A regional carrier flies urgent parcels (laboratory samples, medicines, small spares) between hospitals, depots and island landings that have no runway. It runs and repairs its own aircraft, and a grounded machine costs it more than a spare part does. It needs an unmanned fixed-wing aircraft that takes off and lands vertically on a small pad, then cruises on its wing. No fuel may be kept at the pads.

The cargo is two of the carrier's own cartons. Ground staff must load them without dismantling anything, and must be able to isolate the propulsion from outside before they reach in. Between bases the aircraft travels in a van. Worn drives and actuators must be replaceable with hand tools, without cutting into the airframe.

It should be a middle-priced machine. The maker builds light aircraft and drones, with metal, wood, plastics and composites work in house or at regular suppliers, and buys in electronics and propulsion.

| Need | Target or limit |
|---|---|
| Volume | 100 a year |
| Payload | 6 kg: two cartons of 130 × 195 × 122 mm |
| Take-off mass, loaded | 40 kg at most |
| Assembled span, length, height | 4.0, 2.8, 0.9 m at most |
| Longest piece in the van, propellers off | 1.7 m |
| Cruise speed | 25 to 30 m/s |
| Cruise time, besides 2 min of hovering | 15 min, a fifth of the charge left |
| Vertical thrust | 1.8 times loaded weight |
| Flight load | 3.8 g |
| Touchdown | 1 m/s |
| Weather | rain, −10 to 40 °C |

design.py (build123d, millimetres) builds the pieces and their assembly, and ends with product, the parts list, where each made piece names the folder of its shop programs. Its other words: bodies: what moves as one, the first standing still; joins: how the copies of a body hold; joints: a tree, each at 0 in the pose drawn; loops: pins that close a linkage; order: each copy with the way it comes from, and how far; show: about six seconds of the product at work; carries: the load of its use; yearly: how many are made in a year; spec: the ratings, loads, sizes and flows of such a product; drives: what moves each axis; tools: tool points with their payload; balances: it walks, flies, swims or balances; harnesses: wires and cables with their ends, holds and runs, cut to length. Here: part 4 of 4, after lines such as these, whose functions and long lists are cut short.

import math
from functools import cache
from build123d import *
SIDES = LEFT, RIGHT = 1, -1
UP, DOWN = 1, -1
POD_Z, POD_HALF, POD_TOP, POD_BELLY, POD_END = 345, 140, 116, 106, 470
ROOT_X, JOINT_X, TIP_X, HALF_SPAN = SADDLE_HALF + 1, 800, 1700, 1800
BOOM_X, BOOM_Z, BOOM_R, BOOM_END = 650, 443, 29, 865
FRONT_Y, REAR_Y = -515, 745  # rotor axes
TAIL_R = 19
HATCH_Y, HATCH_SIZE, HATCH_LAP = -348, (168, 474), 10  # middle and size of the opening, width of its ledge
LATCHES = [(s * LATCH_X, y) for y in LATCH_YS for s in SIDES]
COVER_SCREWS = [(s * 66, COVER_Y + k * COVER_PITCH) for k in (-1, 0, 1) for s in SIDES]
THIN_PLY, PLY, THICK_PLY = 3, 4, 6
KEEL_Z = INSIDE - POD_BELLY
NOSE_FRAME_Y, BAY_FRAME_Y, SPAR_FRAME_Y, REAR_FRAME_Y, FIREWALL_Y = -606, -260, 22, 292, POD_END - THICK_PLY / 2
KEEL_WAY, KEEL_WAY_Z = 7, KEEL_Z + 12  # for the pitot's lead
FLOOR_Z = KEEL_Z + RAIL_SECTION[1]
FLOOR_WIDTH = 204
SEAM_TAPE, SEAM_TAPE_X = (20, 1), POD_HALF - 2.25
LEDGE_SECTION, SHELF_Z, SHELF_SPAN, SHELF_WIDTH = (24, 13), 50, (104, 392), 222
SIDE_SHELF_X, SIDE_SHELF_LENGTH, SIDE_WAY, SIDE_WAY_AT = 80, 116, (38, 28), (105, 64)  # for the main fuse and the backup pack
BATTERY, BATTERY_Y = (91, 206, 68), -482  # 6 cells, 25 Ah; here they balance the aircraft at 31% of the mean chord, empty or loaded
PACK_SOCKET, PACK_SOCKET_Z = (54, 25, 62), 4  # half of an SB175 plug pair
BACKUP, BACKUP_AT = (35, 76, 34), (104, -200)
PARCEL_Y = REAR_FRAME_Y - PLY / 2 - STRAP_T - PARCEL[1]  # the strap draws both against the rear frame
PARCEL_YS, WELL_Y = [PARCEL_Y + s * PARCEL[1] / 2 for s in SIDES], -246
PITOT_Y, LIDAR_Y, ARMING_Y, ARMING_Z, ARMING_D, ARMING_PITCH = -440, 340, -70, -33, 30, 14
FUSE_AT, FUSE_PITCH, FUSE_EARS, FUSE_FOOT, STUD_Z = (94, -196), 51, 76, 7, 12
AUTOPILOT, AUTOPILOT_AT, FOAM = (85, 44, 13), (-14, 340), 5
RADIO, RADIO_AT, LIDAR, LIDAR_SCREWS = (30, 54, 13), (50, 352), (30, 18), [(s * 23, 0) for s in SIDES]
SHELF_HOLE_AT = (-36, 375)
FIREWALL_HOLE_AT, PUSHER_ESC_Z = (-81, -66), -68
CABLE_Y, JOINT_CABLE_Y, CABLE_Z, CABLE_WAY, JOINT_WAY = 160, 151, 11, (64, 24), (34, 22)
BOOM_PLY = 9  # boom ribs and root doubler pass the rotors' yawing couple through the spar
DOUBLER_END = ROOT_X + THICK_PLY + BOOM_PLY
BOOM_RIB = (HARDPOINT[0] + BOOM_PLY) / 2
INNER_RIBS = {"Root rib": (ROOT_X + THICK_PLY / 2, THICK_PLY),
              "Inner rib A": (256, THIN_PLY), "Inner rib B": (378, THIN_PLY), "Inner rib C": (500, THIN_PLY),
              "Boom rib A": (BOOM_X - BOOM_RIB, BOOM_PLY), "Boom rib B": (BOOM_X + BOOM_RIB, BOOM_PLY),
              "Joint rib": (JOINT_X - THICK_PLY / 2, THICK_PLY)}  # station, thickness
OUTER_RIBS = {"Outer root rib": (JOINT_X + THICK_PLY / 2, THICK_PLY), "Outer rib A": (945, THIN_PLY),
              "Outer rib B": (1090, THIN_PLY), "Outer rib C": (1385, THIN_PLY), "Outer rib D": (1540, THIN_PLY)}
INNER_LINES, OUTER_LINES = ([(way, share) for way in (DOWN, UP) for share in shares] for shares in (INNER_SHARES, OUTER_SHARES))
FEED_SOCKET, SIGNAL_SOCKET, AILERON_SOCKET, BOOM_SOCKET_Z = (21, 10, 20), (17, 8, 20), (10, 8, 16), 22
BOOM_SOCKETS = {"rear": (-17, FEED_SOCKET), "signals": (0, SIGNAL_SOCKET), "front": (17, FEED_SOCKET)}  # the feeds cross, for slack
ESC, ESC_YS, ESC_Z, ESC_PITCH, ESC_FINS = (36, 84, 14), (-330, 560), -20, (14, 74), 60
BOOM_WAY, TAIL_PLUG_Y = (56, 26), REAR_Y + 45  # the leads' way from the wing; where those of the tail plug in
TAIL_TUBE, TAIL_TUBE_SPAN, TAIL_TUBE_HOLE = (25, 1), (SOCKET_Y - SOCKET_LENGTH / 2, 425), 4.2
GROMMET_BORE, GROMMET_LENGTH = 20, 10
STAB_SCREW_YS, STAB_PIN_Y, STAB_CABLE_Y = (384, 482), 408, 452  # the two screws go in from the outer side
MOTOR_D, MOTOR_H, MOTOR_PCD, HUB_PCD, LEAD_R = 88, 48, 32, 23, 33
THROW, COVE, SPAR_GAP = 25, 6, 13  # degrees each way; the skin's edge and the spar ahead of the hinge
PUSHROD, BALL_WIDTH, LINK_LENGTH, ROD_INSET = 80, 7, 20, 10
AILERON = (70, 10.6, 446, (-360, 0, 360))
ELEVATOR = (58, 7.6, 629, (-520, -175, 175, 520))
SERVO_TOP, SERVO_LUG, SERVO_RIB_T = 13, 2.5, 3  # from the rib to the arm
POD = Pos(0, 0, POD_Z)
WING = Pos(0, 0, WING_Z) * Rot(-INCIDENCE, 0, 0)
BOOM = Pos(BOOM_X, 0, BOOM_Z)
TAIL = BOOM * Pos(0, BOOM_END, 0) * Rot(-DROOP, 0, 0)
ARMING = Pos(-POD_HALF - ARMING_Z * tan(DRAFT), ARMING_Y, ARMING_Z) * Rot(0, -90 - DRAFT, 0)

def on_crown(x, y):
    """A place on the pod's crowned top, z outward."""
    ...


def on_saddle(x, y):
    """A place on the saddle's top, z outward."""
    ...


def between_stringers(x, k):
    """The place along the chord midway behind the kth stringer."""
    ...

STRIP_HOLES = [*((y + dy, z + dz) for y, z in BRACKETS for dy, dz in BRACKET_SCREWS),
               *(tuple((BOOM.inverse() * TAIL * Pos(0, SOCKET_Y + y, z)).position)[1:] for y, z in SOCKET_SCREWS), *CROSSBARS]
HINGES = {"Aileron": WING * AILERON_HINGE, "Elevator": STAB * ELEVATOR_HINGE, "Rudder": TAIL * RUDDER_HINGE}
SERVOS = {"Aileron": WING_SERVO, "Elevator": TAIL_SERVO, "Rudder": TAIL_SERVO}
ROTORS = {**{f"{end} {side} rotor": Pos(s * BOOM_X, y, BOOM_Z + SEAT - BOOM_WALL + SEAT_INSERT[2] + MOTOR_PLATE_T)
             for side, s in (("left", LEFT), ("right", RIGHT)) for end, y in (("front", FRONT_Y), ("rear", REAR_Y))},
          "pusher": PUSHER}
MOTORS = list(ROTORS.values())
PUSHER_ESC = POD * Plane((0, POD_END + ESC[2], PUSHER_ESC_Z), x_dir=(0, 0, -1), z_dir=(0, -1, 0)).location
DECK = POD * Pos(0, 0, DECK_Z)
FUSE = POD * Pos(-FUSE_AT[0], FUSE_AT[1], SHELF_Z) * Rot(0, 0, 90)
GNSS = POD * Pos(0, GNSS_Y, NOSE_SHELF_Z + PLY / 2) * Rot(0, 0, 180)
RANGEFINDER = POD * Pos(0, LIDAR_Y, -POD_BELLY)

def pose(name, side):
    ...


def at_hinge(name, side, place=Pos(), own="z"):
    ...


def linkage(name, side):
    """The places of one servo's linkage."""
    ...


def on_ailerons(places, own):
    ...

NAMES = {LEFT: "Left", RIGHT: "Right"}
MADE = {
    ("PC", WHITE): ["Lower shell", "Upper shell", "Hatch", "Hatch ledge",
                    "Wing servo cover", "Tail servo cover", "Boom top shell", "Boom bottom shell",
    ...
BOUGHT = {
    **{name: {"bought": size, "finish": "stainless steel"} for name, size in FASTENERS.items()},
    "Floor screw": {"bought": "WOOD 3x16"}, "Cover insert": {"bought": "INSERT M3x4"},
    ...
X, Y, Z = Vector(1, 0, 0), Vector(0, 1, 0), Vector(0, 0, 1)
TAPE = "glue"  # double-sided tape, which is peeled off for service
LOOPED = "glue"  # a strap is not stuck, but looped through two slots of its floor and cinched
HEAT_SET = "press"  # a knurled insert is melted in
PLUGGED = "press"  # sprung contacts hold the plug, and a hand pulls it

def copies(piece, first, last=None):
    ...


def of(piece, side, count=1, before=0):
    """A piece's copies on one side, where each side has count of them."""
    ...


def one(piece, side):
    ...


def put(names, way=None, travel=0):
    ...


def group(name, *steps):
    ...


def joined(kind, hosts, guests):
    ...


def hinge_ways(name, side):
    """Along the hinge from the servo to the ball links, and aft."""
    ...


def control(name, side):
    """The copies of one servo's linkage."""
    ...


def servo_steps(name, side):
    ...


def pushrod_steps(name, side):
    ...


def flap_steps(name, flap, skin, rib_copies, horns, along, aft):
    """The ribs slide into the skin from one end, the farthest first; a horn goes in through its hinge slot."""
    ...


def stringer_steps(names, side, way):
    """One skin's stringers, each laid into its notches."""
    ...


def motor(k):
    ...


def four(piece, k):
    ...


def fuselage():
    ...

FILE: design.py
def inner_wing(s):
    name, out, up, aft = NAMES[s], s * X, Plane(WING).z_dir, Plane(WING).y_dir
    skins, nose, rear = [f"{name} inner {face} skin-1" for face in ("bottom", "top")], f"{name} inner nose strip-1", f"{name} rear spar-1"
    root, rib_a, rib_b, rib_c, boom_a, boom_b, joint = rib = [one(r, s) for r in INNER_RIBS]
    spar, doubler, plate = (one(p, s) for p in ("Inner spar", "Root doubler", "Socket plate"))
    blocks, pins, pads = of("Hardpoint", s, 2), of("Incidence pin", s, 3)[:2], of("Lock pad", s, 3)[::2]
    sockets, joiner = [*of("Feed socket", s, 2), one("Signal socket", s)], ["Centre joiner-1"] * (s == LEFT)
    (lay_lower, lower), (lay_upper, upper) = (stringer_steps(("Inner stringer", "Joint stringer"), s, way) for way in (DOWN, UP))
    joins = [*joined("glue", [*skins, spar, rear, nose], [*rib, doubler]), *joined("glue", *skins), *joined("glue", skins, [rear, nose]),
             *joined("glue", skins[0], [*pads, *blocks, plate, *lower]), *joined("glue", skins[1], upper),
             *joined("glue", [rib_a, rib_b, rib_c], of("Inner stringer", s, len(INNER_LINES))),
             *joined("glue", [boom_a, boom_b], [*blocks, plate]), *joined("glue", [root, doubler], pins), *joined("glue", root, doubler),
             *joined("glue", joint, pads[0]), *joined("glue", doubler, pads[1]),
             *joined("glue", plate, sockets), *joined("glue", joint, one("Aileron socket", s)), *joined("glue", spar, joiner)]
    # Each panel cures with its flat underside on the bench, which sets all its ribs to one incidence
    steps = [group(f"{name} inner wing", put(spar), put(boom_a, out, 200), put(blocks, out, 200), put(boom_b, out, 150),
                   put(rib_c, -out, 400), put(rib_b, -out, 280), put(rib_a, -out, 160), put(doubler, -out, 30), put(root, -out, 30),
                   put(pins, out, 40), put(rear, aft, 120), put(joint, out, 30), put(one("Aileron socket", s), out, 30), put(nose, -aft, 30),
                   *lay_lower, put(skins[0], -up, 40), put([*pads, plate], up, 60), put(sockets, Z, 60), *lay_upper, put(skins[1], up, 60),
                   *(put(j, -out, 400) for j in joiner)),
             put(f"@{name} inner wing", out, 640), put(of("Lock screw", s, 3)[2], -Z, 30)]
    return joins, steps


def boom(s):
    name, top, bottom = NAMES[s], one("Boom top shell", s), one("Boom bottom shell", s)
    brackets, strips = [*of("Motor bracket", s, 2), *of("Wing bracket", s, 2)], of("Boom strip", s, 2)
    screws, count = of("Strip screw", s, 2 * len(STRIP_HOLES)), len(STRIP_HOLES)
    inserts, upper = [*of("Seat insert", s, 2), *of("Plinth insert", s, 2)], [one(f"{end} upper channel", s) for end in ("Front", "Rear")]
    lower = [one("Front lower channel", s), one("Rear lower channel", s), *of("Short lower channel", s, 2)]
    joins = [*joined("glue", top, [bottom, *brackets]), *joined("glue", [top, bottom, *upper, *lower], strips),
             *([insert, bracket, "glue"] for insert, bracket in zip(inserts, brackets))]
    steps = [group(f"{name} boom", put(strips[0]), put([*brackets, one("Tail socket", s), *of("Crossbar", s, 4)], -s * X, 30),
                   put(screws[:count], s * X, 20), put(strips[1], -s * X, 20), put(screws[count:], -s * X, 20),
                   put([*upper, *inserts], Z, 30), put(top, Z, 50),
                   *(put(of(piece, s, n), -Z, 40) for piece, n in (("Speed controller", 2), ("Controller cap", 4), ("Controller screw", 8))),
                   put(of("Motor plate", s, 2), Z, 30), *(put(motor(k + 2 * (s == RIGHT)), Z, 30) for k in (1, 2)),
                   put(of("Motor screw", s, 8), -Z, 70), put(lower, -Z, 30), put(bottom, -Z, 50)),
             put(f"@{name} boom", -Z, 120), put(of("Boom bolt", s, 4), -Z, 80)]
    return joins, steps


def tail_boom(s):
    name, aft, (down, behind), c = NAMES[s], Plane(TAIL).y_dir, hinge_ways("Rudder", s), control("Rudder", s)
    shells = [f"{name} tail {face} shell-1" for face in ("outer", "inner")]
    tube, grommet, block, spar, rudder, wire = (one(p, s) for p in ("Tail tube", "Tube grommet", "Tail block", "Rudder hinge spar", "Rudder", "Rudder wire"))
    formers, brackets = [one("Rear tail former", s), one("Front tail former", s)], of("Hinge bracket", s, 3, 6)
    noses = [one("Fin nose", s), one("Ventral nose", s)]
    joins = [*joined("glue", [*shells, tube], [*formers, block]), *joined("glue", *shells), *joined("glue", shells, [spar, c["rib"], *noses]),
             *joined("glue", spar, [block, c["rib"], *brackets]), *joined("glue", rudder, [wire, c["horn"]]),
             *joined("glue", tube, grommet), *joined(TAPE, shells[1], f"{name} fin servo cover-1")]
    steps = [servo_steps("Rudder", s),
             group(f"{name} rudder", put(rudder), put(c["horn"], -behind, 40)),
             group(f"{name} tail boom", put(tube), put(formers[0], -aft, 270), put(formers[1], -aft, 80), put(block, aft, 70),
                   put(grommet, -aft, 20), put(spar, -down, 60), put(brackets, behind, 30), put(shells[0], s * X, 50), put(f"@{c['name']} servo", -s * X, 50),
                   put(noses, -s * X, 30), put(shells[1], -s * X, 50), {"put": [f"@{name} rudder"], "path": [list(behind * 8.5), list(aft * 90)]},
                   put(wire, -down, 400), put(f"{name} fin servo cover-1", -s * X, 40), *pushrod_steps("Rudder", s))]
    return joins, steps


def stabiliser():
    skins, flap, spar, web = ["Stabiliser top skin-1", "Stabiliser bottom skin-1"], "Elevator skin-1", "Stabiliser spar-1", "Elevator hinge spar-1"
    ends, c = {s: f"{NAMES[s]} stabiliser end-1" for s in SIDES}, {s: control("Elevator", s) for s in SIDES}
    rib, flap_ribs, brackets = copies("Stabiliser rib", 1, 6), copies("Elevator rib", 1, 10), copies("Hinge bracket", 13, 16)
    mounts, horns = ([c[s][key] for s in SIDES] for key in ("rib", "horn"))
    joins = [*joined("glue", [*skins, spar, web], [*rib, *ends.values()]), *joined("glue", skins, [web, *mounts]), *joined("glue", *skins),
             *joined("glue", web, [*brackets, *mounts]), *joined("glue", flap, flap_ribs), *joined("glue", [*skins, *rib], "Stabiliser nose strip-1"),
             *joined("glue", flap_ribs[7], horns[0]), *joined("glue", flap_ribs[0], horns[1]),
             *joined("glue", flap_ribs[-2], "Elevator wire-1"), *joined(TAPE, skins[1], copies("Tail servo cover", 1, 2)),
             *(j for s in SIDES for j in joined(HEAT_SET, ends[s], of("Stabiliser insert", s, 2)) + joined("glue", ends[s], one("Stabiliser pin", s)))]
    steps = [*(servo_steps("Elevator", s) for s in SIDES), flap_steps("elevator", ELEVATOR, flap, flap_ribs, horns, X, Y),
             group("tail", put(spar), *(put(r, s * X, 550) for s in SIDES for r in of("Stabiliser rib", s, 3)),
                   *(put(ends[s], s * X, 40) for s in SIDES), put(web, Y, 30), put(brackets, Y, 30),
                   put("Stabiliser nose strip-1", -Y, 30), put(skins[0], Z, 30),
                   *(put(f"@{c[s]['name']} servo", -Z, 50) for s in SIDES), put(skins[1], -Z, 50), put(copies("Tail servo cover", 1, 2), -Z, 40),
                   put("@elevator", Y, 40), put("Elevator wire-1", X, 1280), *(step for s in SIDES for step in pushrod_steps("Elevator", s)),
                   *(step for s in SIDES for step in (put([*of("Stabiliser insert", s, 2), one("Stabiliser pin", s)], s * X, 30),
                                                      put(f"@{NAMES[s]} tail boom", s * X, 40), put(of("Stabiliser screw", s, 2), s * X, 60)))),
             put("@tail", Plane(TAIL).y_dir, 70), put(copies("Tail lock screw", 1, 2), -Plane(TAIL).z_dir, 60)]
    return joins, steps


def outer_wing(s):
    name, out, (along, behind), c = NAMES[s], s * X, hinge_ways("Aileron", s), control("Aileron", s)
    up, aft, chordwise = Plane(WING).z_dir, Plane(WING).y_dir, Plane(on_ailerons([Pos()], "x")[s == RIGHT]).y_dir
    skins, tip, cover = [f"{name} outer {face} skin-1" for face in ("bottom", "top")], f"{name} wing tip-1", one("Wing servo cover", s)
    rib, spar, web, brackets = [one(r, s) for r in OUTER_RIBS], one("Outer spar", s), f"{name} aileron hinge spar-1", of("Hinge bracket", s, 3)
    flap, flap_ribs, wire, nose = one("Aileron skin", s), of("Aileron rib", s, 8), one("Aileron wire", s), f"{name} outer nose strip-1"
    pin, pad, locks = of("Incidence pin", s, 3)[2], of("Lock pad", s, 3)[1], of("Lock screw", s, 3)
    (lay_lower, lower), (lay_upper, upper) = (stringer_steps(("Outer stringer", "Servo stringer"), s, way) for way in (DOWN, UP))
    joins = [*joined("glue", [*skins, spar, web, nose], rib), *joined("glue", *skins), *joined("glue", skins, [tip, c["rib"], web, nose]),
             *joined("glue", skins[0], [pad, *lower]), *joined("glue", skins[1], upper), *joined("glue", rib[1:], [*lower[:-2], *upper]),
             *joined("glue", rib[1:3], lower[-2]), *joined("glue", rib[3:], lower[-1]),
             *joined("glue", web, [*brackets, c["rib"]]), *joined("glue", rib[0], [pin, pad]),
             *joined("glue", spar, one("Outer joiner", s)), *joined("glue", flap, flap_ribs),
             *joined("glue", flap_ribs[2], c["horn"]), *joined("glue", flap_ribs[-1], wire), *joined(TAPE, skins[0], cover)]
    steps = [servo_steps("Aileron", s), flap_steps(f"{name} aileron", AILERON, flap, flap_ribs, [c["horn"]], along, chordwise),
             group(f"{name} outer wing", put(spar), *(put(r, out, 780) for r in rib), put(pin, out, 40), put(one("Outer joiner", s), -out, 320),
                   put(web, aft, 40), put(brackets, behind, 30), put(nose, -aft, 30), *lay_lower, put(skins[0], -up, 40), put(pad, up, 60),
                   put(f"@{c['name']} servo", up, 70), *lay_upper,
                   put(skins[1], up, 60), put(cover, -up, 40), put(tip, out, 30), put(f"@{name} aileron", behind, 40), put(wire, -along, 920),
                   *pushrod_steps("Aileron", s), put(one("Lock plate", s), -out, 50), put(locks[1], -Z, 30)),
             put(f"@{name} outer wing", out, 320), put(locks[0], -Z, 30)]
    return joins, steps


PROPELLERS = ["Clockwise propeller-1", "Anticlockwise propeller-1", "Anticlockwise propeller-2", "Clockwise propeller-2", "Pusher propeller-1"]
LATCH_PLACES = [Plane(POD * on_crown(*p)) for p in LATCHES]


def fitting_out():
    batteries, straps, parcels = (copies(p, 1, 2) for p in ("Battery", "Battery strap", "Parcel"))
    joins = [*joined("tie", batteries, straps), *joined(LOOPED, "Battery tray-1", straps), *joined(LOOPED, "Cargo floor-1", "Cargo strap-1"),
             *joined("tie", "Backup battery-1", "Backup strap-1"), *joined(LOOPED, "Side shelf-1", "Backup strap-1"),
             *joined("rests", "Cargo floor-1", parcels),  # their strap is also cinched down on them
             *joined("glue", "Hatch-1", [*four("Latch cup", 1), *copies("Stringer", 1, 2)]),
             *joined(PLUGGED, "Arming socket-1", "Arming plug-1")]
    steps = [put("Cowl-1", Y, 160), put(four("Cowl screw", 1), Y, 130),
             *(step for k, (m, propeller) in enumerate(zip(MOTORS, PROPELLERS), 1)
               for step in (put(p, Plane(m).z_dir, 40) for p in (propeller, f"Propeller clamp-{k}", four("Propeller screw", k)))),
             {"put": ["Backup battery-1"], "path": [[0, 0, 2], [-BACKUP_AT[0], 0, 0], [0, 0, 100]]}, {"put": ["Backup strap-1"], "in_place": "threaded"},
             *({"put": [one("Battery", s)], "path": [[0, 0, 75], [-s * 40, 30, 0], [0, 0, 180]]} for s in SIDES),
             {"put": straps, "in_place": "threaded"},
             *({"put": [parcel], "path": [[0, 0, 1], [0, WELL_Y - y, 0], [0, 0, 250]]} for parcel, y in zip(parcels, PARCEL_YS)),
             {"put": ["Cargo strap-1"], "in_place": "threaded"}, put("Top cover-1", Z, 30),
             *(put(f"Cover screw-{k}", Plane(on_saddle(*p)).z_dir, 30) for k, p in enumerate(COVER_SCREWS, 1)),
             group("hatch", put("Hatch-1"), put(copies("Stringer", 1, 2), -Z, 30)), put("@hatch", Z, 30),
             *({**put([f"Latch cup-{k}", f"Latch stud-{k}"], p.z_dir, 20), "turn": {"at": p.origin, "axis": p.z_dir, "angle": 90}}
               for k, p in enumerate(LATCH_PLACES, 1)), put("Arming plug-1", Plane(ARMING).z_dir, 30)]
    return joins, steps


STAGES = [fuselage(), *(stage(s) for stage in (inner_wing, boom, tail_boom) for s in SIDES), stabiliser(),
          *(outer_wing(s) for s in SIDES), fitting_out()]

# ---------------------------------------------------------------- what moves
bodies, joints, loops, drives = {"airframe": []}, [], [], []
# At 35 kg a lift rotor hovers on 86 N, 3800 rpm and 2.7 N m; its peak of 175 N makes 2.04 times the weight.
# The pusher needs 5000 rpm and 1.9 N m at 25 m/s, 5800 and 2.4 at 30 m/s, and 6700 and 3.1 in a dash at 35 m/s.
# At 35 m/s full throw asks 0.9 N m of an aileron servo, 0.45 of an elevator servo and 0.2 of a rudder servo.
for k, (name, place) in enumerate(ROTORS.items(), 1):
    rated, peak, rpm = (2.6, 4.5, 6800) if name == "pusher" else (3.2, 5.5, 5400)
    bodies[name] = [f"Motor rotor-{k}", PROPELLERS[k - 1], f"Propeller clamp-{k}", *four("Propeller screw", k)]
    joints.append({"name": name, "type": "hinge", "on": "airframe", "moves": name, "at": place.position, "axis": Plane(place).z_dir})
    drives.append({"joint": name, "by": [f"Motor stator-{k}", f"Motor rotor-{k}"], "rated": rated, "peak": peak, "speed": 6 * rpm})
bodies["elevator"] = ["Elevator skin-1", *copies("Elevator rib", 1, 10), "Elevator wire-1"]
for s in SIDES:
    bodies[control("Aileron", s)["name"]] = [one("Aileron skin", s), *of("Aileron rib", s, 8), one("Aileron wire", s)]
    bodies[control("Rudder", s)["name"]] = [one("Rudder", s), one("Rudder wire", s)]
    for name in HINGES:
        c, places, axis = control(name, s), linkage(name, s), Plane(at_hinge(name, s, own="z" if name == "Rudder" else "x")).x_dir
        surface, servo, link = "elevator" if name == "Elevator" else c["name"], f"{c['name']} servo", f"{c['name']} pushrod"
        travel = [-THROW - pose(name, s), THROW - pose(name, s)]
        bodies[surface] += [c["horn"], c["ball"][1], c["screw"][1]]
        bodies[servo], bodies[link] = [c["servo arm"], c["ball"][0], c["screw"][0]], [c["rod"], *c["eye"], *c["nut"]]
        if (name, s) != ("Elevator", RIGHT):
            joints.append({"name": surface, "type": "hinge", "on": "airframe", "moves": surface, "at": at_hinge(name, s).position, "axis": axis})
        joints += [{"name": servo, "type": "hinge", "on": "airframe", "moves": servo, "at": places["arm"][0].position, "axis": axis, "range": travel},
                   {"name": link, "type": "hinge", "on": servo, "moves": link, "at": places["eye"][0].position, "axis": axis}]
        loops.append({"between": [link, surface], "type": "ball", "at": places["eye"][1].position, "axis": axis})
        drives.append({"joint": servo, "by": [c["servo"], c["servo arm"]], "speed": 400,
                       **({"rated": 1.0, "peak": 3.0} if name == "Aileron" else {"rated": 0.8, "peak": 2.4})})
bodies["hatch"] = ["Hatch-1", *four("Latch cup", 1), *copies("Stringer", 1, 2)]
UNLATCHED = {f"latch {k}": 90 for k in range(1, len(LATCHES) + 1)}
joints.append({"name": "hatch", "type": "slide", "on": "airframe", "moves": "hatch", "at": [0, HATCH_Y, POD_Z + POD_TOP],
               "axis": Z, "range": [0, 200], "comes_out": True, "holds_by": "hand", "after": UNLATCHED})
for k, (name, place) in enumerate(zip(UNLATCHED, LATCH_PLACES), 1):
    bodies[name] = [f"Latch stud-{k}"]
    joints.append({"name": name, "type": "hinge", "on": "hatch", "moves": name, "at": place.origin, "axis": place.z_dir,
                   "holds_by": [f"Latch cup-{k}", f"Latch stud-{k}"]})

# ---------------------------------------------------------------- wiring
# Rail    Source                                Volts  Amps                             Feeds
# BAT     two 6S packs on SB175 plugs, 200 A    44.4   116 hover, 201 for the 15 s of   power board: AWG4 silicone (122 A), press-fit
#         slow fuse, 250 A arming plug                 transition, 350 for 2 s          250 A terminals; pulling the plug cuts all motors
# FEED    power board, a 50 A slow fuse each    44.4   29 hover, 84 for 2 s             each lift controller: XT90, AWG10 silicone (51 A)
# FEED    power board, 60 A slow fuse           44.4   40 cruise, 82 in transition      the pusher's controller: XT90, AWG8 silicone (68 A)
# U V W   each speed controller                 44.4   rms 42 hover, 49 rated, 85 peak  its motor: 5.5 mm bullets, AWG10 silicone
# VAUX    power board, 7 A fuse                 44.4   1, 6 peak                        servo board: Micro-Fit, AWG20 silicone
# BACKUP  6S 1.1 Ah pack, protected at 10 A     22.2   2, only while VAUX is off        servo board, through a diode: half an hour
# +7V4    servo board, a 5 A converter a servo  7.4    0.6, 4.5 stalled                 its servo: wing, boom, tail and aileron harness
# +5V     servo board                           5      1.2                              flight controller, GNSS, radio, pitot, rangefinder
# The flight controller's eleven pulse outputs reach the controllers and servos through the servo board.
# A motor gives 0.053 N m an amp of block current, which each of its three leads carries for two thirds of the time.
# Flight packs have no cut-off, which would drop the aircraft: the fuses guard against a short, and the flight
# controller reads voltage and current, holds the total to 350 A and lands before deep discharge.
PACK_VOLTS, HOVER_AMPS, CRUISE_AMPS, PHASE_AMPS, SERVO_AMPS = 44.4, 29, 40, 49, 0.6
MAIN_CONTACT = {"amps": 250, "mm2": 35}  # fuse holder, arming socket and the board's terminals
LETTER, TAIL_LEADS = {LEFT: "L", RIGHT: "R"}, {"Elevator": -1, "Rudder": 1}
COLOURS = {"+5V": "red", "VAUX": "orange", "BACKUP": "red", "GND": "black"}
CHANNELS = {s: [f"{name}_{LETTER[s]}" for name in ("AILERON", "ELEVATOR", "RUDDER", "FRONT", "REAR")] for s in SIDES}
SERVO_RAILS = {s: [f"+7V4_{channel}" for channel in CHANNELS[s][:3]] for s in SIDES}
LINK_PINS, SUPPLY_PINS = ["VAUX", "GND", "GND", "CURRENT"], ["+5V", "+5V", "CURRENT", "VOLTAGE", "GND", "GND"]
BACKUP_PINS, CAN_PINS = ["GND", "BACKUP"], ["+5V", "CAN_H", "CAN_L", "GND"]
OUTPUT_PINS = ["GND", "PUSHER", *CHANNELS[RIGHT], *CHANNELS[LEFT], "GND"]
WING_PINS = {s: [*SERVO_RAILS[s], *CHANNELS[s][:4], *["GND"] * 5, CHANNELS[s][4]] for s in SIDES}


def spot(frame, x, y, z, side=LEFT):
    point = (frame * Pos(x, y, z)).position
    return Vector(side * point.X, point.Y, point.Z)


def heading(frame, x, y, z, side=LEFT):
    return spot(frame, x, y, z, side) - spot(frame, 0, 0, 0, side)


def socket(on, by, at, out, row=X, **more):
    return {"on": on, "by": by, "at": at, "out": out, "row": row, **more}


def inline(by, at, out, mates, row=X, **more):
    return {"by": by, "at": at, "out": out, "row": row, "mates": mates, **more}


def on_board(board, number, **more):
    return {"board": f"{board} board-1", "ref": f"J{number}", **more}


def stuck(on, at, along, by="glue"):
    return {"by": by, "on": on, "at": at, "along": along}


def harness(name, after, ends, holds, runs, wires):
    return {"name": name, "after": after, "ends": ends, "holds": holds, "runs": runs, "wires": wires}


def feed(channel, a, b, size="AWG10", amps=HOVER_AMPS):
    return [[net, f"{a}.{pin}", f"{b}.{pin}", f"{size} silicone {colour}", amps]
            for net, pin, colour in (("GND", 1, "black"), (f"FEED_{channel}", 2, "red"))]


def pulse(channel, a, a_pins, b, b_pins):
    return [[net, f"{a}.{i}", f"{b}.{j}", f"AWG26 PTFE {colour}", 0.01]
            for net, i, j, colour in zip((channel, "GND"), a_pins, b_pins, ("white", "black"))]


def servo_wires(side, k, a, a_pins, b, b_pins):
    return [[net, f"{a}.{i}", f"{b}.{j}", f"AWG22 PTFE {colour}", amps] for net, i, j, colour, amps in
            zip((CHANNELS[side][k], SERVO_RAILS[side][k], "GND"), a_pins, b_pins, ("orange", "red", "brown"), (0.01, SERVO_AMPS, SERVO_AMPS))]


def by_servo(name, side, along, ahead):
    """A point by the lead's outlet in the front of a servo's case."""
    _, _, depth, nose, *_, height = SERVOS[name]
    return at_hinge(name, side, Pos(along + 4 - SERVO_TOP - depth, -PUSHROD - nose - ahead, height)).position


def servo_lead(name, side):
    along, aft = hinge_ways(name, side)
    return socket(control(name, side)["servo"], "lead", by_servo(name, side, 0, 0), -aft, along, pitch=1.3)


def boom_sockets(s, face):
    """The wing's three sockets over the boom: its wires end in their upper faces, the boom's plugs in the lower."""
    ends = {}
    for end, copy in zip(("front", "rear", "signals"), [*of("Feed socket", s, 2), one("Signal socket", s)]):
        (dy, size), (plug, tail, pitch) = BOOM_SOCKETS[end], ("Micro-Fit 2x5", "lead", 1.5) if end == "signals" else ("XT90", "solder", 11)
        at = spot(BOOM, 0, CABLE_Y + dy, BOOM_SOCKET_Z + size[2] * (face == UP), s)
        ends[end] = socket(copy, tail, at, Z, pitch=pitch) if face == UP else socket(copy, plug, at, -Z, keyed="colour")
    return ends


def in_rib(name, s, z):
    """A lead is glued into the way through a thin rib."""
    x = {**INNER_RIBS, **OUTER_RIBS}[name][0]
    return stuck(one(name, s), spot(WING, x, between_stringers(x, 2), z, s), X)


def wing_harness(s):
    name, fitted, first = NAMES[s], {"after": f"@{NAMES[s]} inner wing", "keyed": "colour and length"}, 3 if s == LEFT else 5
    ends = {"front feed": on_board("Power", first, **fitted), "rear feed": on_board("Power", first + 1, **fitted),
            "board": on_board("Servo", 2 if s == LEFT else 3, **fitted), **boom_sockets(s, UP),
            "aileron": socket(one("Aileron socket", s), "lead", spot(WING, JOINT_X - AILERON_SOCKET[2], JOINT_CABLE_Y, CABLE_Z, s), -s * X, Y, pitch=3)}
    holds = {"root": stuck(one("Root doubler", s), spot(WING, DOUBLER_END - BOOM_PLY / 2, CABLE_Y, 9, s), X),
             **{key: in_rib(f"Inner rib {key}", s, 9) for key in "ABC"},
             "fork": {"at": spot(WING, BOOM_X - 85, CABLE_Y, CABLE_Z, s), "along": X},
             "outer": stuck(one("Boom rib B", s), spot(WING, BOOM_X + BOOM_RIB, JOINT_CABLE_Y, 24.5, s), X)}
    runs = [["front feed", 125, "root"], ["rear feed", 130, "root"], ["board", 170, "root"],
            {"via": ["root", 127, "A", 124, "B", 124, "C", 68, "fork"], "cover": "braid"},
            ["fork", 105, "front"], ["fork", 100, "signals"], ["fork", 105, "rear"], ["fork", 115, "outer", 112, "aileron"]]
    wires = [*feed(CHANNELS[s][3], "front feed", "front"), *feed(CHANNELS[s][4], "rear feed", "rear"),
             *servo_wires(s, 0, "board", (4, 1, 8), "aileron", (1, 2, 3)),
             *servo_wires(s, 1, "board", (5, 2, 9), "signals", (1, 2, 3)), *servo_wires(s, 2, "board", (6, 3, 10), "signals", (6, 7, 8)),
             *pulse(CHANNELS[s][3], "board", (7, 11), "signals", (4, 5)), *pulse(CHANNELS[s][4], "board", (13, 12), "signals", (9, 10))]
    return harness(f"{name} wing", one("Signal socket", s), ends, holds, runs, wires)


def controller_ends(end, copy, place, way):
    """A speed controller's supply and pulse sockets, in the end that faces that way."""
    return {f"{end} {key}": socket(copy, by, spot(place, x, way * ESC[1] / 2, ESC[2] / 2), heading(place, 0, way, 0), heading(place, 1, 0, 0))
            for key, by, x in (("supply", "XT90", -5), ("pulse", "JST GH 2", 10))}


def tail_plug(surface, s, out, mates, **more):
    """Two unlike plug pairs lie over the boom's window; the loops in their leads let them be drawn out of it."""
    by = "Micro-Fit 3" if surface == "Elevator" else "Micro-Fit 2x2"
    return inline(by, spot(BOOM, 7 * TAIL_LEADS[surface], TAIL_PLUG_Y, -14, s), out, mates, **more)

def boom_harness(s):
    name, strip = NAMES[s], of("Boom strip", s, 2)[s == LEFT]
    ends = {**boom_sockets(s, DOWN), **{key: tail_plug(key, s, Y, f"{name} {key.lower()}.plug") for key in TAIL_LEADS}}
    for end, copy, y, way in zip(("front", "rear"), of("Speed controller", s, 2), ESC_YS, (1, -1)):
        ends.update(controller_ends(end, copy, Pos(spot(BOOM, 0, y, ESC_Z, s)), way))
    holds = {key: stuck(strip, spot(BOOM, -s * x, y, z, s), Y) for key, x, y, z in
             (("a", 13.3, -161, -3), ("b", 13.3, -79, -3), ("c", 13.3, 4, -3), ("d", 13.3, 306, -3), ("e", 13.3, 416, -3),
              ("f", 16.9, 471, 6), ("g", 16.9, 636, 6))}
    # The plugs reach the wing while the boom is held 70 below it
    runs = [["front", 200, spot(BOOM, -s * 9, CABLE_Y, -17, s), spot(BOOM, -s * 9, 120, -12, s), "c"],
            ["signals", 205, spot(BOOM, 0, 130, -20, s), spot(BOOM, s * 8, 100, 14, s), "c"],
            {"via": ["c", 84, "b", 83, "a"], "cover": "braid"}, ["a", 115, "front supply"], ["a", 135, "front pulse"],
            ["rear", 192, spot(BOOM, s * 9, CABLE_Y, -17, s), spot(BOOM, s * 9, 200, -12, s), "d"],
            {"via": ["signals", 198, spot(BOOM, 0, 190, -20, s), spot(BOOM, -s * 8, 220, 14, s), "d"], "cover": "braid"},
            {"via": ["d", 111, "e", 58, "f", 167, "g"], "cover": "braid"}, ["e", 90, "rear supply"], ["e", 110, "rear pulse"],
            *(["g", 215, spot(BOOM, -s * 12, REAR_Y - 25, 6, s), spot(BOOM, 12 * x, TAIL_PLUG_Y + 12, 4, s), key] for key, x in TAIL_LEADS.items())]
    wires = [*feed(CHANNELS[s][3], "front", "front supply"), *feed(CHANNELS[s][4], "rear", "rear supply"),
             *pulse(CHANNELS[s][3], "signals", (4, 5), "front pulse", (1, 2)), *pulse(CHANNELS[s][4], "signals", (9, 10), "rear pulse", (1, 2)),
             *servo_wires(s, 1, "signals", (1, 2, 3), "Elevator", (1, 2, 3)), *servo_wires(s, 2, "signals", (6, 7, 8), "Rudder", (1, 2, 3))]
    return harness(f"{name} boom", of("Motor screw", s, 8)[0], ends, holds, runs, wires)


def motor_harness(k, after, place, way, length):
    """A motor's three leads; place and way: of its controller and the end that they go to."""
    mount = MOTORS[k - 1]
    ends = {"motor": socket(f"Motor stator-{k}", "lead", spot(mount, 0, -LEAD_R, 1), heading(mount, 0, 0, -1), heading(mount, 1, 0, 0), pitch=5.6),
            "controller": socket(f"Speed controller-{k}", "bullet", spot(place, 0, way * ESC[1] / 2, ESC[2] / 2), heading(place, 0, way, 0),
                                 heading(place, 1, 0, 0), pitch=9, amps=90, mm2=6)}
    wires = [[f"{phase}{k}", f"motor.{pin}", f"controller.{pin}", f"AWG10 silicone {colour}", PHASE_AMPS]
             for pin, (phase, colour) in enumerate(zip("UVW", ("blue", "yellow", "orange")), 1)]
    return harness(f"Motor {k}", after, ends, {}, [["motor", length, "controller"]], wires)


def tail_harness(surface, s):
    """A tail servo's lead, threaded forward through the tail tube."""
    name, x = NAMES[s], TAIL_LEADS[surface]
    ends = {"plug": tail_plug(surface, s, -Y, f"{name} boom.{surface}", fitted_in_place=True), "servo": servo_lead(surface, s)}
    holds = {"mouth": stuck(one("Tube grommet", s), spot(TAIL, 6.5 * x, TAIL_TUBE_SPAN[0] + GROMMET_LENGTH / 2, 5, s), Plane(TAIL).y_dir)}
    if surface == "Elevator":
        after, length = f"@{name} tail boom", 610
        way = [spot(TAIL, -8, STAB_CABLE_Y, 0, s), spot(TAIL, -34, STAB_CABLE_Y, 0, s), by_servo(surface, s, -14, 12)]
    else:
        after, length = f"@{control(surface, s)['name']} servo", 700
        way = [spot(TAIL, 0, STAB_CABLE_Y - 6, TAIL_R, s), by_servo(surface, s, 18, 24)]
    runs = [["plug", 100, spot(BOOM, 5 * x, REAR_Y + 14, -2, s), "mouth"],
            {"via": ["mouth", length, spot(TAIL, 3 * x, TAIL_TUBE_SPAN[1], 7, s), *way, "servo"], "cover": "twisted"}]
    return harness(f"{name} {surface.lower()}", after, ends, holds, runs,
                   servo_wires(s, list(HINGES).index(surface), "plug", (1, 2, 3), "servo", (1, 2, 3)))


def aileron_harness(s):
    """A loop in the first bay lets the panel stand 110 off while fingers work the plug."""
    ends = {"plug": socket(one("Aileron socket", s), "Micro-Fit 3", spot(WING, JOINT_X, JOINT_CABLE_Y, CABLE_Z, s), s * X, Y),
            "servo": servo_lead("Aileron", s)}
    holds = {key: in_rib(f"Outer rib {key}", s, 2.5) for key in "AB"}
    loop = [spot(WING, JOINT_X + dx, y, CABLE_Z, s) for dx, y in ((40, 156), (78, 228), (116, 164))]
    runs = [{"via": ["plug", 250, *loop, "A", 148, "B", 130, by_servo("Aileron", s, -14, 14), "servo"], "cover": "twisted"}]
    return harness(f"{NAMES[s]} aileron", f"@{control('Aileron', s)['name']} servo", ends, holds, runs,
                   servo_wires(s, 0, "plug", (1, 2, 3), "servo", (1, 2, 3)))


def battery_harnesses():
    """Either polarised plug fits either pack, and neither can short one. Plus and minus run together along the right wall."""
    plug_y, level = BATTERY_Y + (BATTERY[1] + PACK_SOCKET[1]) / 2, SHELF_Z + STUD_Z

    def pack(side):
        mouth = spot(POD, BATTERY[0] / 2, plug_y, FLOOR_Z + PLY + PACK_SOCKET_Z + PACK_SOCKET[2], side)
        return socket(one("Battery", side), "SB175", mouth, Z, after="Battery-2", keyed="either fits either pack")

    def arming(pole):
        return socket("Arming socket-1", "solder", spot(POD * ARMING, 0, pole * ARMING_PITCH / 2, -22), -Plane(ARMING).z_dir, Y, **MAIN_CONTACT)

    def stud(way):
        return socket("Main fuse-1", "ring M6", spot(FUSE, way * FUSE_PITCH / 2, 0, STUD_Z), way * Y, Z, **MAIN_CONTACT)

    def terminal(number):
        return on_board("Power", number, by="ring M6", out=-Y, after="Power board-1", **MAIN_CONTACT)

    def cable(net, a, b, colour):
        return [net, a, b, f"AWG4 silicone {colour}", 4 * HOVER_AMPS]

    def frame(z):
        return stuck("Spar frame-1", spot(POD, -FLOOR_WIDTH / 2 + 0.5, SPAR_FRAME_Y, z), Y)
    holds = {"fork": {"at": spot(POD, -100, plug_y + 60, level + 4), "along": Y},
             "shelf": stuck("Side shelf-2", spot(POD, -116, FUSE_AT[1], SHELF_Z + 4.5), Y),
             "wall": stuck("Upper shell-1", spot(POD, -131.4, -100, 55), Y), "frame": frame(60)}
    runs = [{"via": ["left", 222, spot(POD, 0, plug_y - 8, 84), spot(POD, -78, plug_y - 4, 90), "fork"], "cover": "braid"},
            {"via": ["right", 119, spot(POD, -62, plug_y, 74), "fork"], "cover": "braid"},
            ["fork", 77, "fuse"], ["fork", 117, "shelf", 102, "wall", 132, "frame", 115, "board"]]
    return [harness("Battery", "Board screw-9", {"left": pack(LEFT), "right": pack(RIGHT), "fuse": stud(-1), "board": terminal(2)}, holds, runs,
                    [cable("PACK", "left.2", "fuse.1", "red"), cable("MID", "left.1", "right.2", "blue"), cable("GND", "right.1", "board.1", "black")]),
            harness("Arming in", "Board screw-9", {"a": stud(1), "b": arming(-1)}, {}, [["a", 165, "b"]], [cable("FUSED", "a.1", "b.1", "red")]),
            harness("Arming out", "Board screw-9", {"a": arming(1), "b": terminal(1)}, {"frame": frame(70)}, [["a", 170, "frame", 145, "b"]],
                    [cable("BAT", "a.1", "b.1", "red")])]


def pusher_harness():
    ends = {"feed": on_board("Power", 7), "board": on_board("Servo", 6), **controller_ends("pusher", "Speed controller-5", PUSHER_ESC, -1)}
    holds = {key: stuck("Avionics tray-1", spot(DECK, -84, y, 6), Y, "tape") for key, y in (("a", 310), ("b", 375))}
    hole = spot(POD, FIREWALL_HOLE_AT[0] - 4, FIREWALL_Y - 6, FIREWALL_HOLE_AT[1])
    runs = [["feed", 165, "a"], ["board", 65, "a"], {"via": ["a", 66, "b"], "cover": "braid"},
            ["b", 200, hole, "pusher supply"], ["b", 220, hole, "pusher pulse"]]
    return harness("Pusher", "Speed controller-5", ends, holds, runs,
                   [*feed("PUSHER", "feed", "pusher supply", "AWG8", CRUISE_AMPS), *pulse("PUSHER", "board", (1, 2), "pusher pulse", (1, 2))])


def avionics_harnesses():
    def port(x, y, pins):
        return socket("Flight controller-1", f"JST GH {pins}", spot(DECK * Pos(AUTOPILOT_AT), x, y, FOAM + AUTOPILOT[2]), Z,
                      keyed="label", after="Flight controller-1")

    def loom(name, a, b, nets, holds, *way, size="AWG28 PTFE", amps=0.3, after="Flight controller-1"):
        wires = [[net, f"a.{pin}", f"b.{pin}", f"{size} {COLOURS.get(net, 'white')}", amps if net in COLOURS else 0.01] for pin, net in enumerate(nets, 1)]
        return harness(name, after, {"a": a, "b": b}, holds, [{"via": ["a", *way, "b"], "cover": "twisted"}], wires)
    keel = {key: stuck(f"{key} frame-1", spot(POD, 0, y, KEEL_WAY_Z - 2.2), Y)
            for key, y in (("Spar", SPAR_FRAME_Y), ("Bay", BAY_FRAME_Y))}
    keel["Rear"] = {**stuck("Lower shell-1", spot(POD, 0, REAR_FRAME_Y + 22, KEEL_Z + 1), Y, "tape"), "after": "Rear frame-1"}
    tray = [{**stuck("Avionics tray-1", spot(DECK * Pos(SHELF_HOLE_AT), x, 0, -PLY / 2), Z), "after": "Flight controller-1"} for x in (-8.8, 8.8)]
    nose = {**{f"tray {y}": stuck("Avionics tray-1", spot(DECK, 84, y, 1.3), Y, "tape") for y in (290, 150)},
            "frame": stuck("Spar frame-1", spot(POD, FLOOR_WIDTH / 2 + 2.7, SPAR_FRAME_Y, 56), Y),
            **{f"wall {-y}": stuck("Seam tape-1", spot(POD, SEAM_TAPE_X - 1.8, y, 0), Y, "tape") for y in (-110, -370, -510)},
            "bay": stuck("Bay frame-1", spot(POD, SIDE_WAY_AT[0] + 11.7, BAY_FRAME_Y, 0), Y),
            "nose": stuck("Nose frame-1", spot(POD, 40, NOSE_FRAME_Y, 11.3), Y)}
    backup = {"frame": stuck("Spar frame-1", spot(POD, FLOOR_WIDTH / 2 + 2.3, SPAR_FRAME_Y, 68), Y),
              "tray": stuck("Avionics tray-1", spot(DECK, 76, 150, 1.7), Y, "tape")}
    return [loom("Board link", on_board("Power", 8), on_board("Servo", 1), LINK_PINS, {}, 50, size="AWG20 silicone", amps=1),
            loom("Backup", on_board("Servo", 7), socket("Backup battery-1", "XT30", spot(POD * Pos(BACKUP_AT), 0, BACKUP[1] / 2, SHELF_Z + BACKUP[2] / 2),
                                                        Y, after="Backup battery-1"),
                 BACKUP_PINS, backup, 110, "tray", 140, "frame", 190, size="AWG18 PTFE", amps=2),
            loom("Autopilot supply", on_board("Servo", 4), port(20, -15, 6), SUPPLY_PINS, {}, 48, size="AWG26 PTFE", amps=0.6),
            loom("Autopilot outputs", on_board("Servo", 5), port(-6, -15, 13), OUTPUT_PINS, {}, 48),
            loom("Satellite receiver", port(30, 15, 4), socket("Satellite receiver-1", "JST GH 4", spot(GNSS, 0, -26, 6), Y), CAN_PINS, nose,
                 120, "tray 290", 142, "tray 150", 135, "frame", 155, "wall 110", 158, "bay", 118, "wall 370", 142, "wall 510", 150, "nose", 85,
                 after="Satellite receiver-1"),
            loom("Radio", port(10, 15, 6), socket("Radio-1", "JST GH 6", spot(DECK * Pos(RADIO_AT), 0, -18, RADIO[2]), Z),
                 ["+5V", "TX2", "RX2", "CTS", "RTS", "GND"], {}, 80),
            loom("Rangefinder", port(-14, 15, 4), socket("Rangefinder-1", "JST GH 4", spot(RANGEFINDER, 0, 4, LIDAR[1]), Z),
                 ["+5V", "TX3", "RX3", "GND"], {"tray": tray[1]}, 46, "tray", 215),
            loom("Pitot", port(-30, 15, 4), socket("Pitot-1", "JST GH 4", spot(POD, 0, PITOT_Y + 8, 11 - POD_BELLY), Y),
                 CAN_PINS, {"tray": tray[0], **keel}, 46, "tray", 200, "Rear", 298, "Spar", 286, "Bay", 172, after="Spar frame-1")]


harnesses = [*battery_harnesses(), *avionics_harnesses(), pusher_harness(), motor_harness(5, "@pusher motor", PUSHER_ESC, 1, 150),
             *(make(s) for make in (wing_harness, boom_harness, aileron_harness) for s in SIDES),
             *(tail_harness(surface, s) for surface in TAIL_LEADS for s in SIDES),
             *(motor_harness(k + 2 * (s == RIGHT), of("Motor screw", s, 8)[0], Pos(spot(BOOM, 0, y, ESC_Z, s)), way, length)
               for s in SIDES for k, y, way, length in zip((1, 2), ESC_YS, (-1, 1), (187, 120)))]


def spin(lift, push):
    """Turns of the lift rotors, diagonal pairs alike, and of the pusher."""
    return dict(zip(ROTORS, (-360 * lift, 360 * lift, 360 * lift, -360 * lift, -360 * push)))


def steer(roll, pitch, yaw):
    return {f"{control(name, s)['name']} servo": angle - pose(name, s)
            for s in SIDES for name, angle in zip(HINGES, (s * roll, pitch, yaw))}


product = {
    "name": "VTOL fixed-wing logistics drone",
    "yearly": 100,
    "pieces": {**{name: {"folder": name.lower().replace(" ", "_"), "material": material, "finish": finish}
                  for (material, finish), names in MADE.items() for name in names}, **BOUGHT},
    "bodies": bodies,
    "joins": [join for joins, _ in STAGES for join in joins],
    "joints": joints,
    "loops": loops,
    "drives": drives,
    "harnesses": harnesses,
    "tools": [{"on": "Cargo floor-1", "at": [0, PARCEL_Y, POD_Z + FLOOR_Z + PLY], "payload_kg": 6}],
    "carries": [{"on": ["Cargo floor-1"], "newtons": 60}],
    "balances": True,
    "order": [step for _, steps in STAGES for step in steps],
    "show": [{"move": UNLATCHED, "seconds": 0.4}, {"move": {"hatch": 200}, "seconds": 0.7}, {"move": {"hatch": 0}, "seconds": 0.7},
             {"move": dict.fromkeys(UNLATCHED, 0), "seconds": 0.4},
             {"move": spin(4, 0), "seconds": 1.5, "steady": True}, {"move": spin(6, 2), "seconds": 0.8, "steady": True},
             {"move": {**spin(6, 4), **steer(THROW, THROW, THROW)}, "seconds": 0.8, "steady": True},
             {"move": {**spin(6, 7), **steer(-THROW, -THROW, -THROW)}, "seconds": 1.2, "steady": True},
             {"move": {**spin(6, 9), **steer(0, 0, 0)}, "seconds": 0.8, "steady": True}],
    "spec": {"size": [2 * HALF_SPAN, 2490, 777], "grams": 25800, "volts": 44.4,
             # The payload at 3.8 g, a lift rotor's peak thrust, and the pusher's
             "loads": [{"on": "Cargo floor-1", "newtons": 225, "way": -Z}, {"on": "Motor plate-1", "newtons": 175, "way": Z},
                       {"on": "Pusher plate-1", "newtons": 120, "way": -Y}]},
}
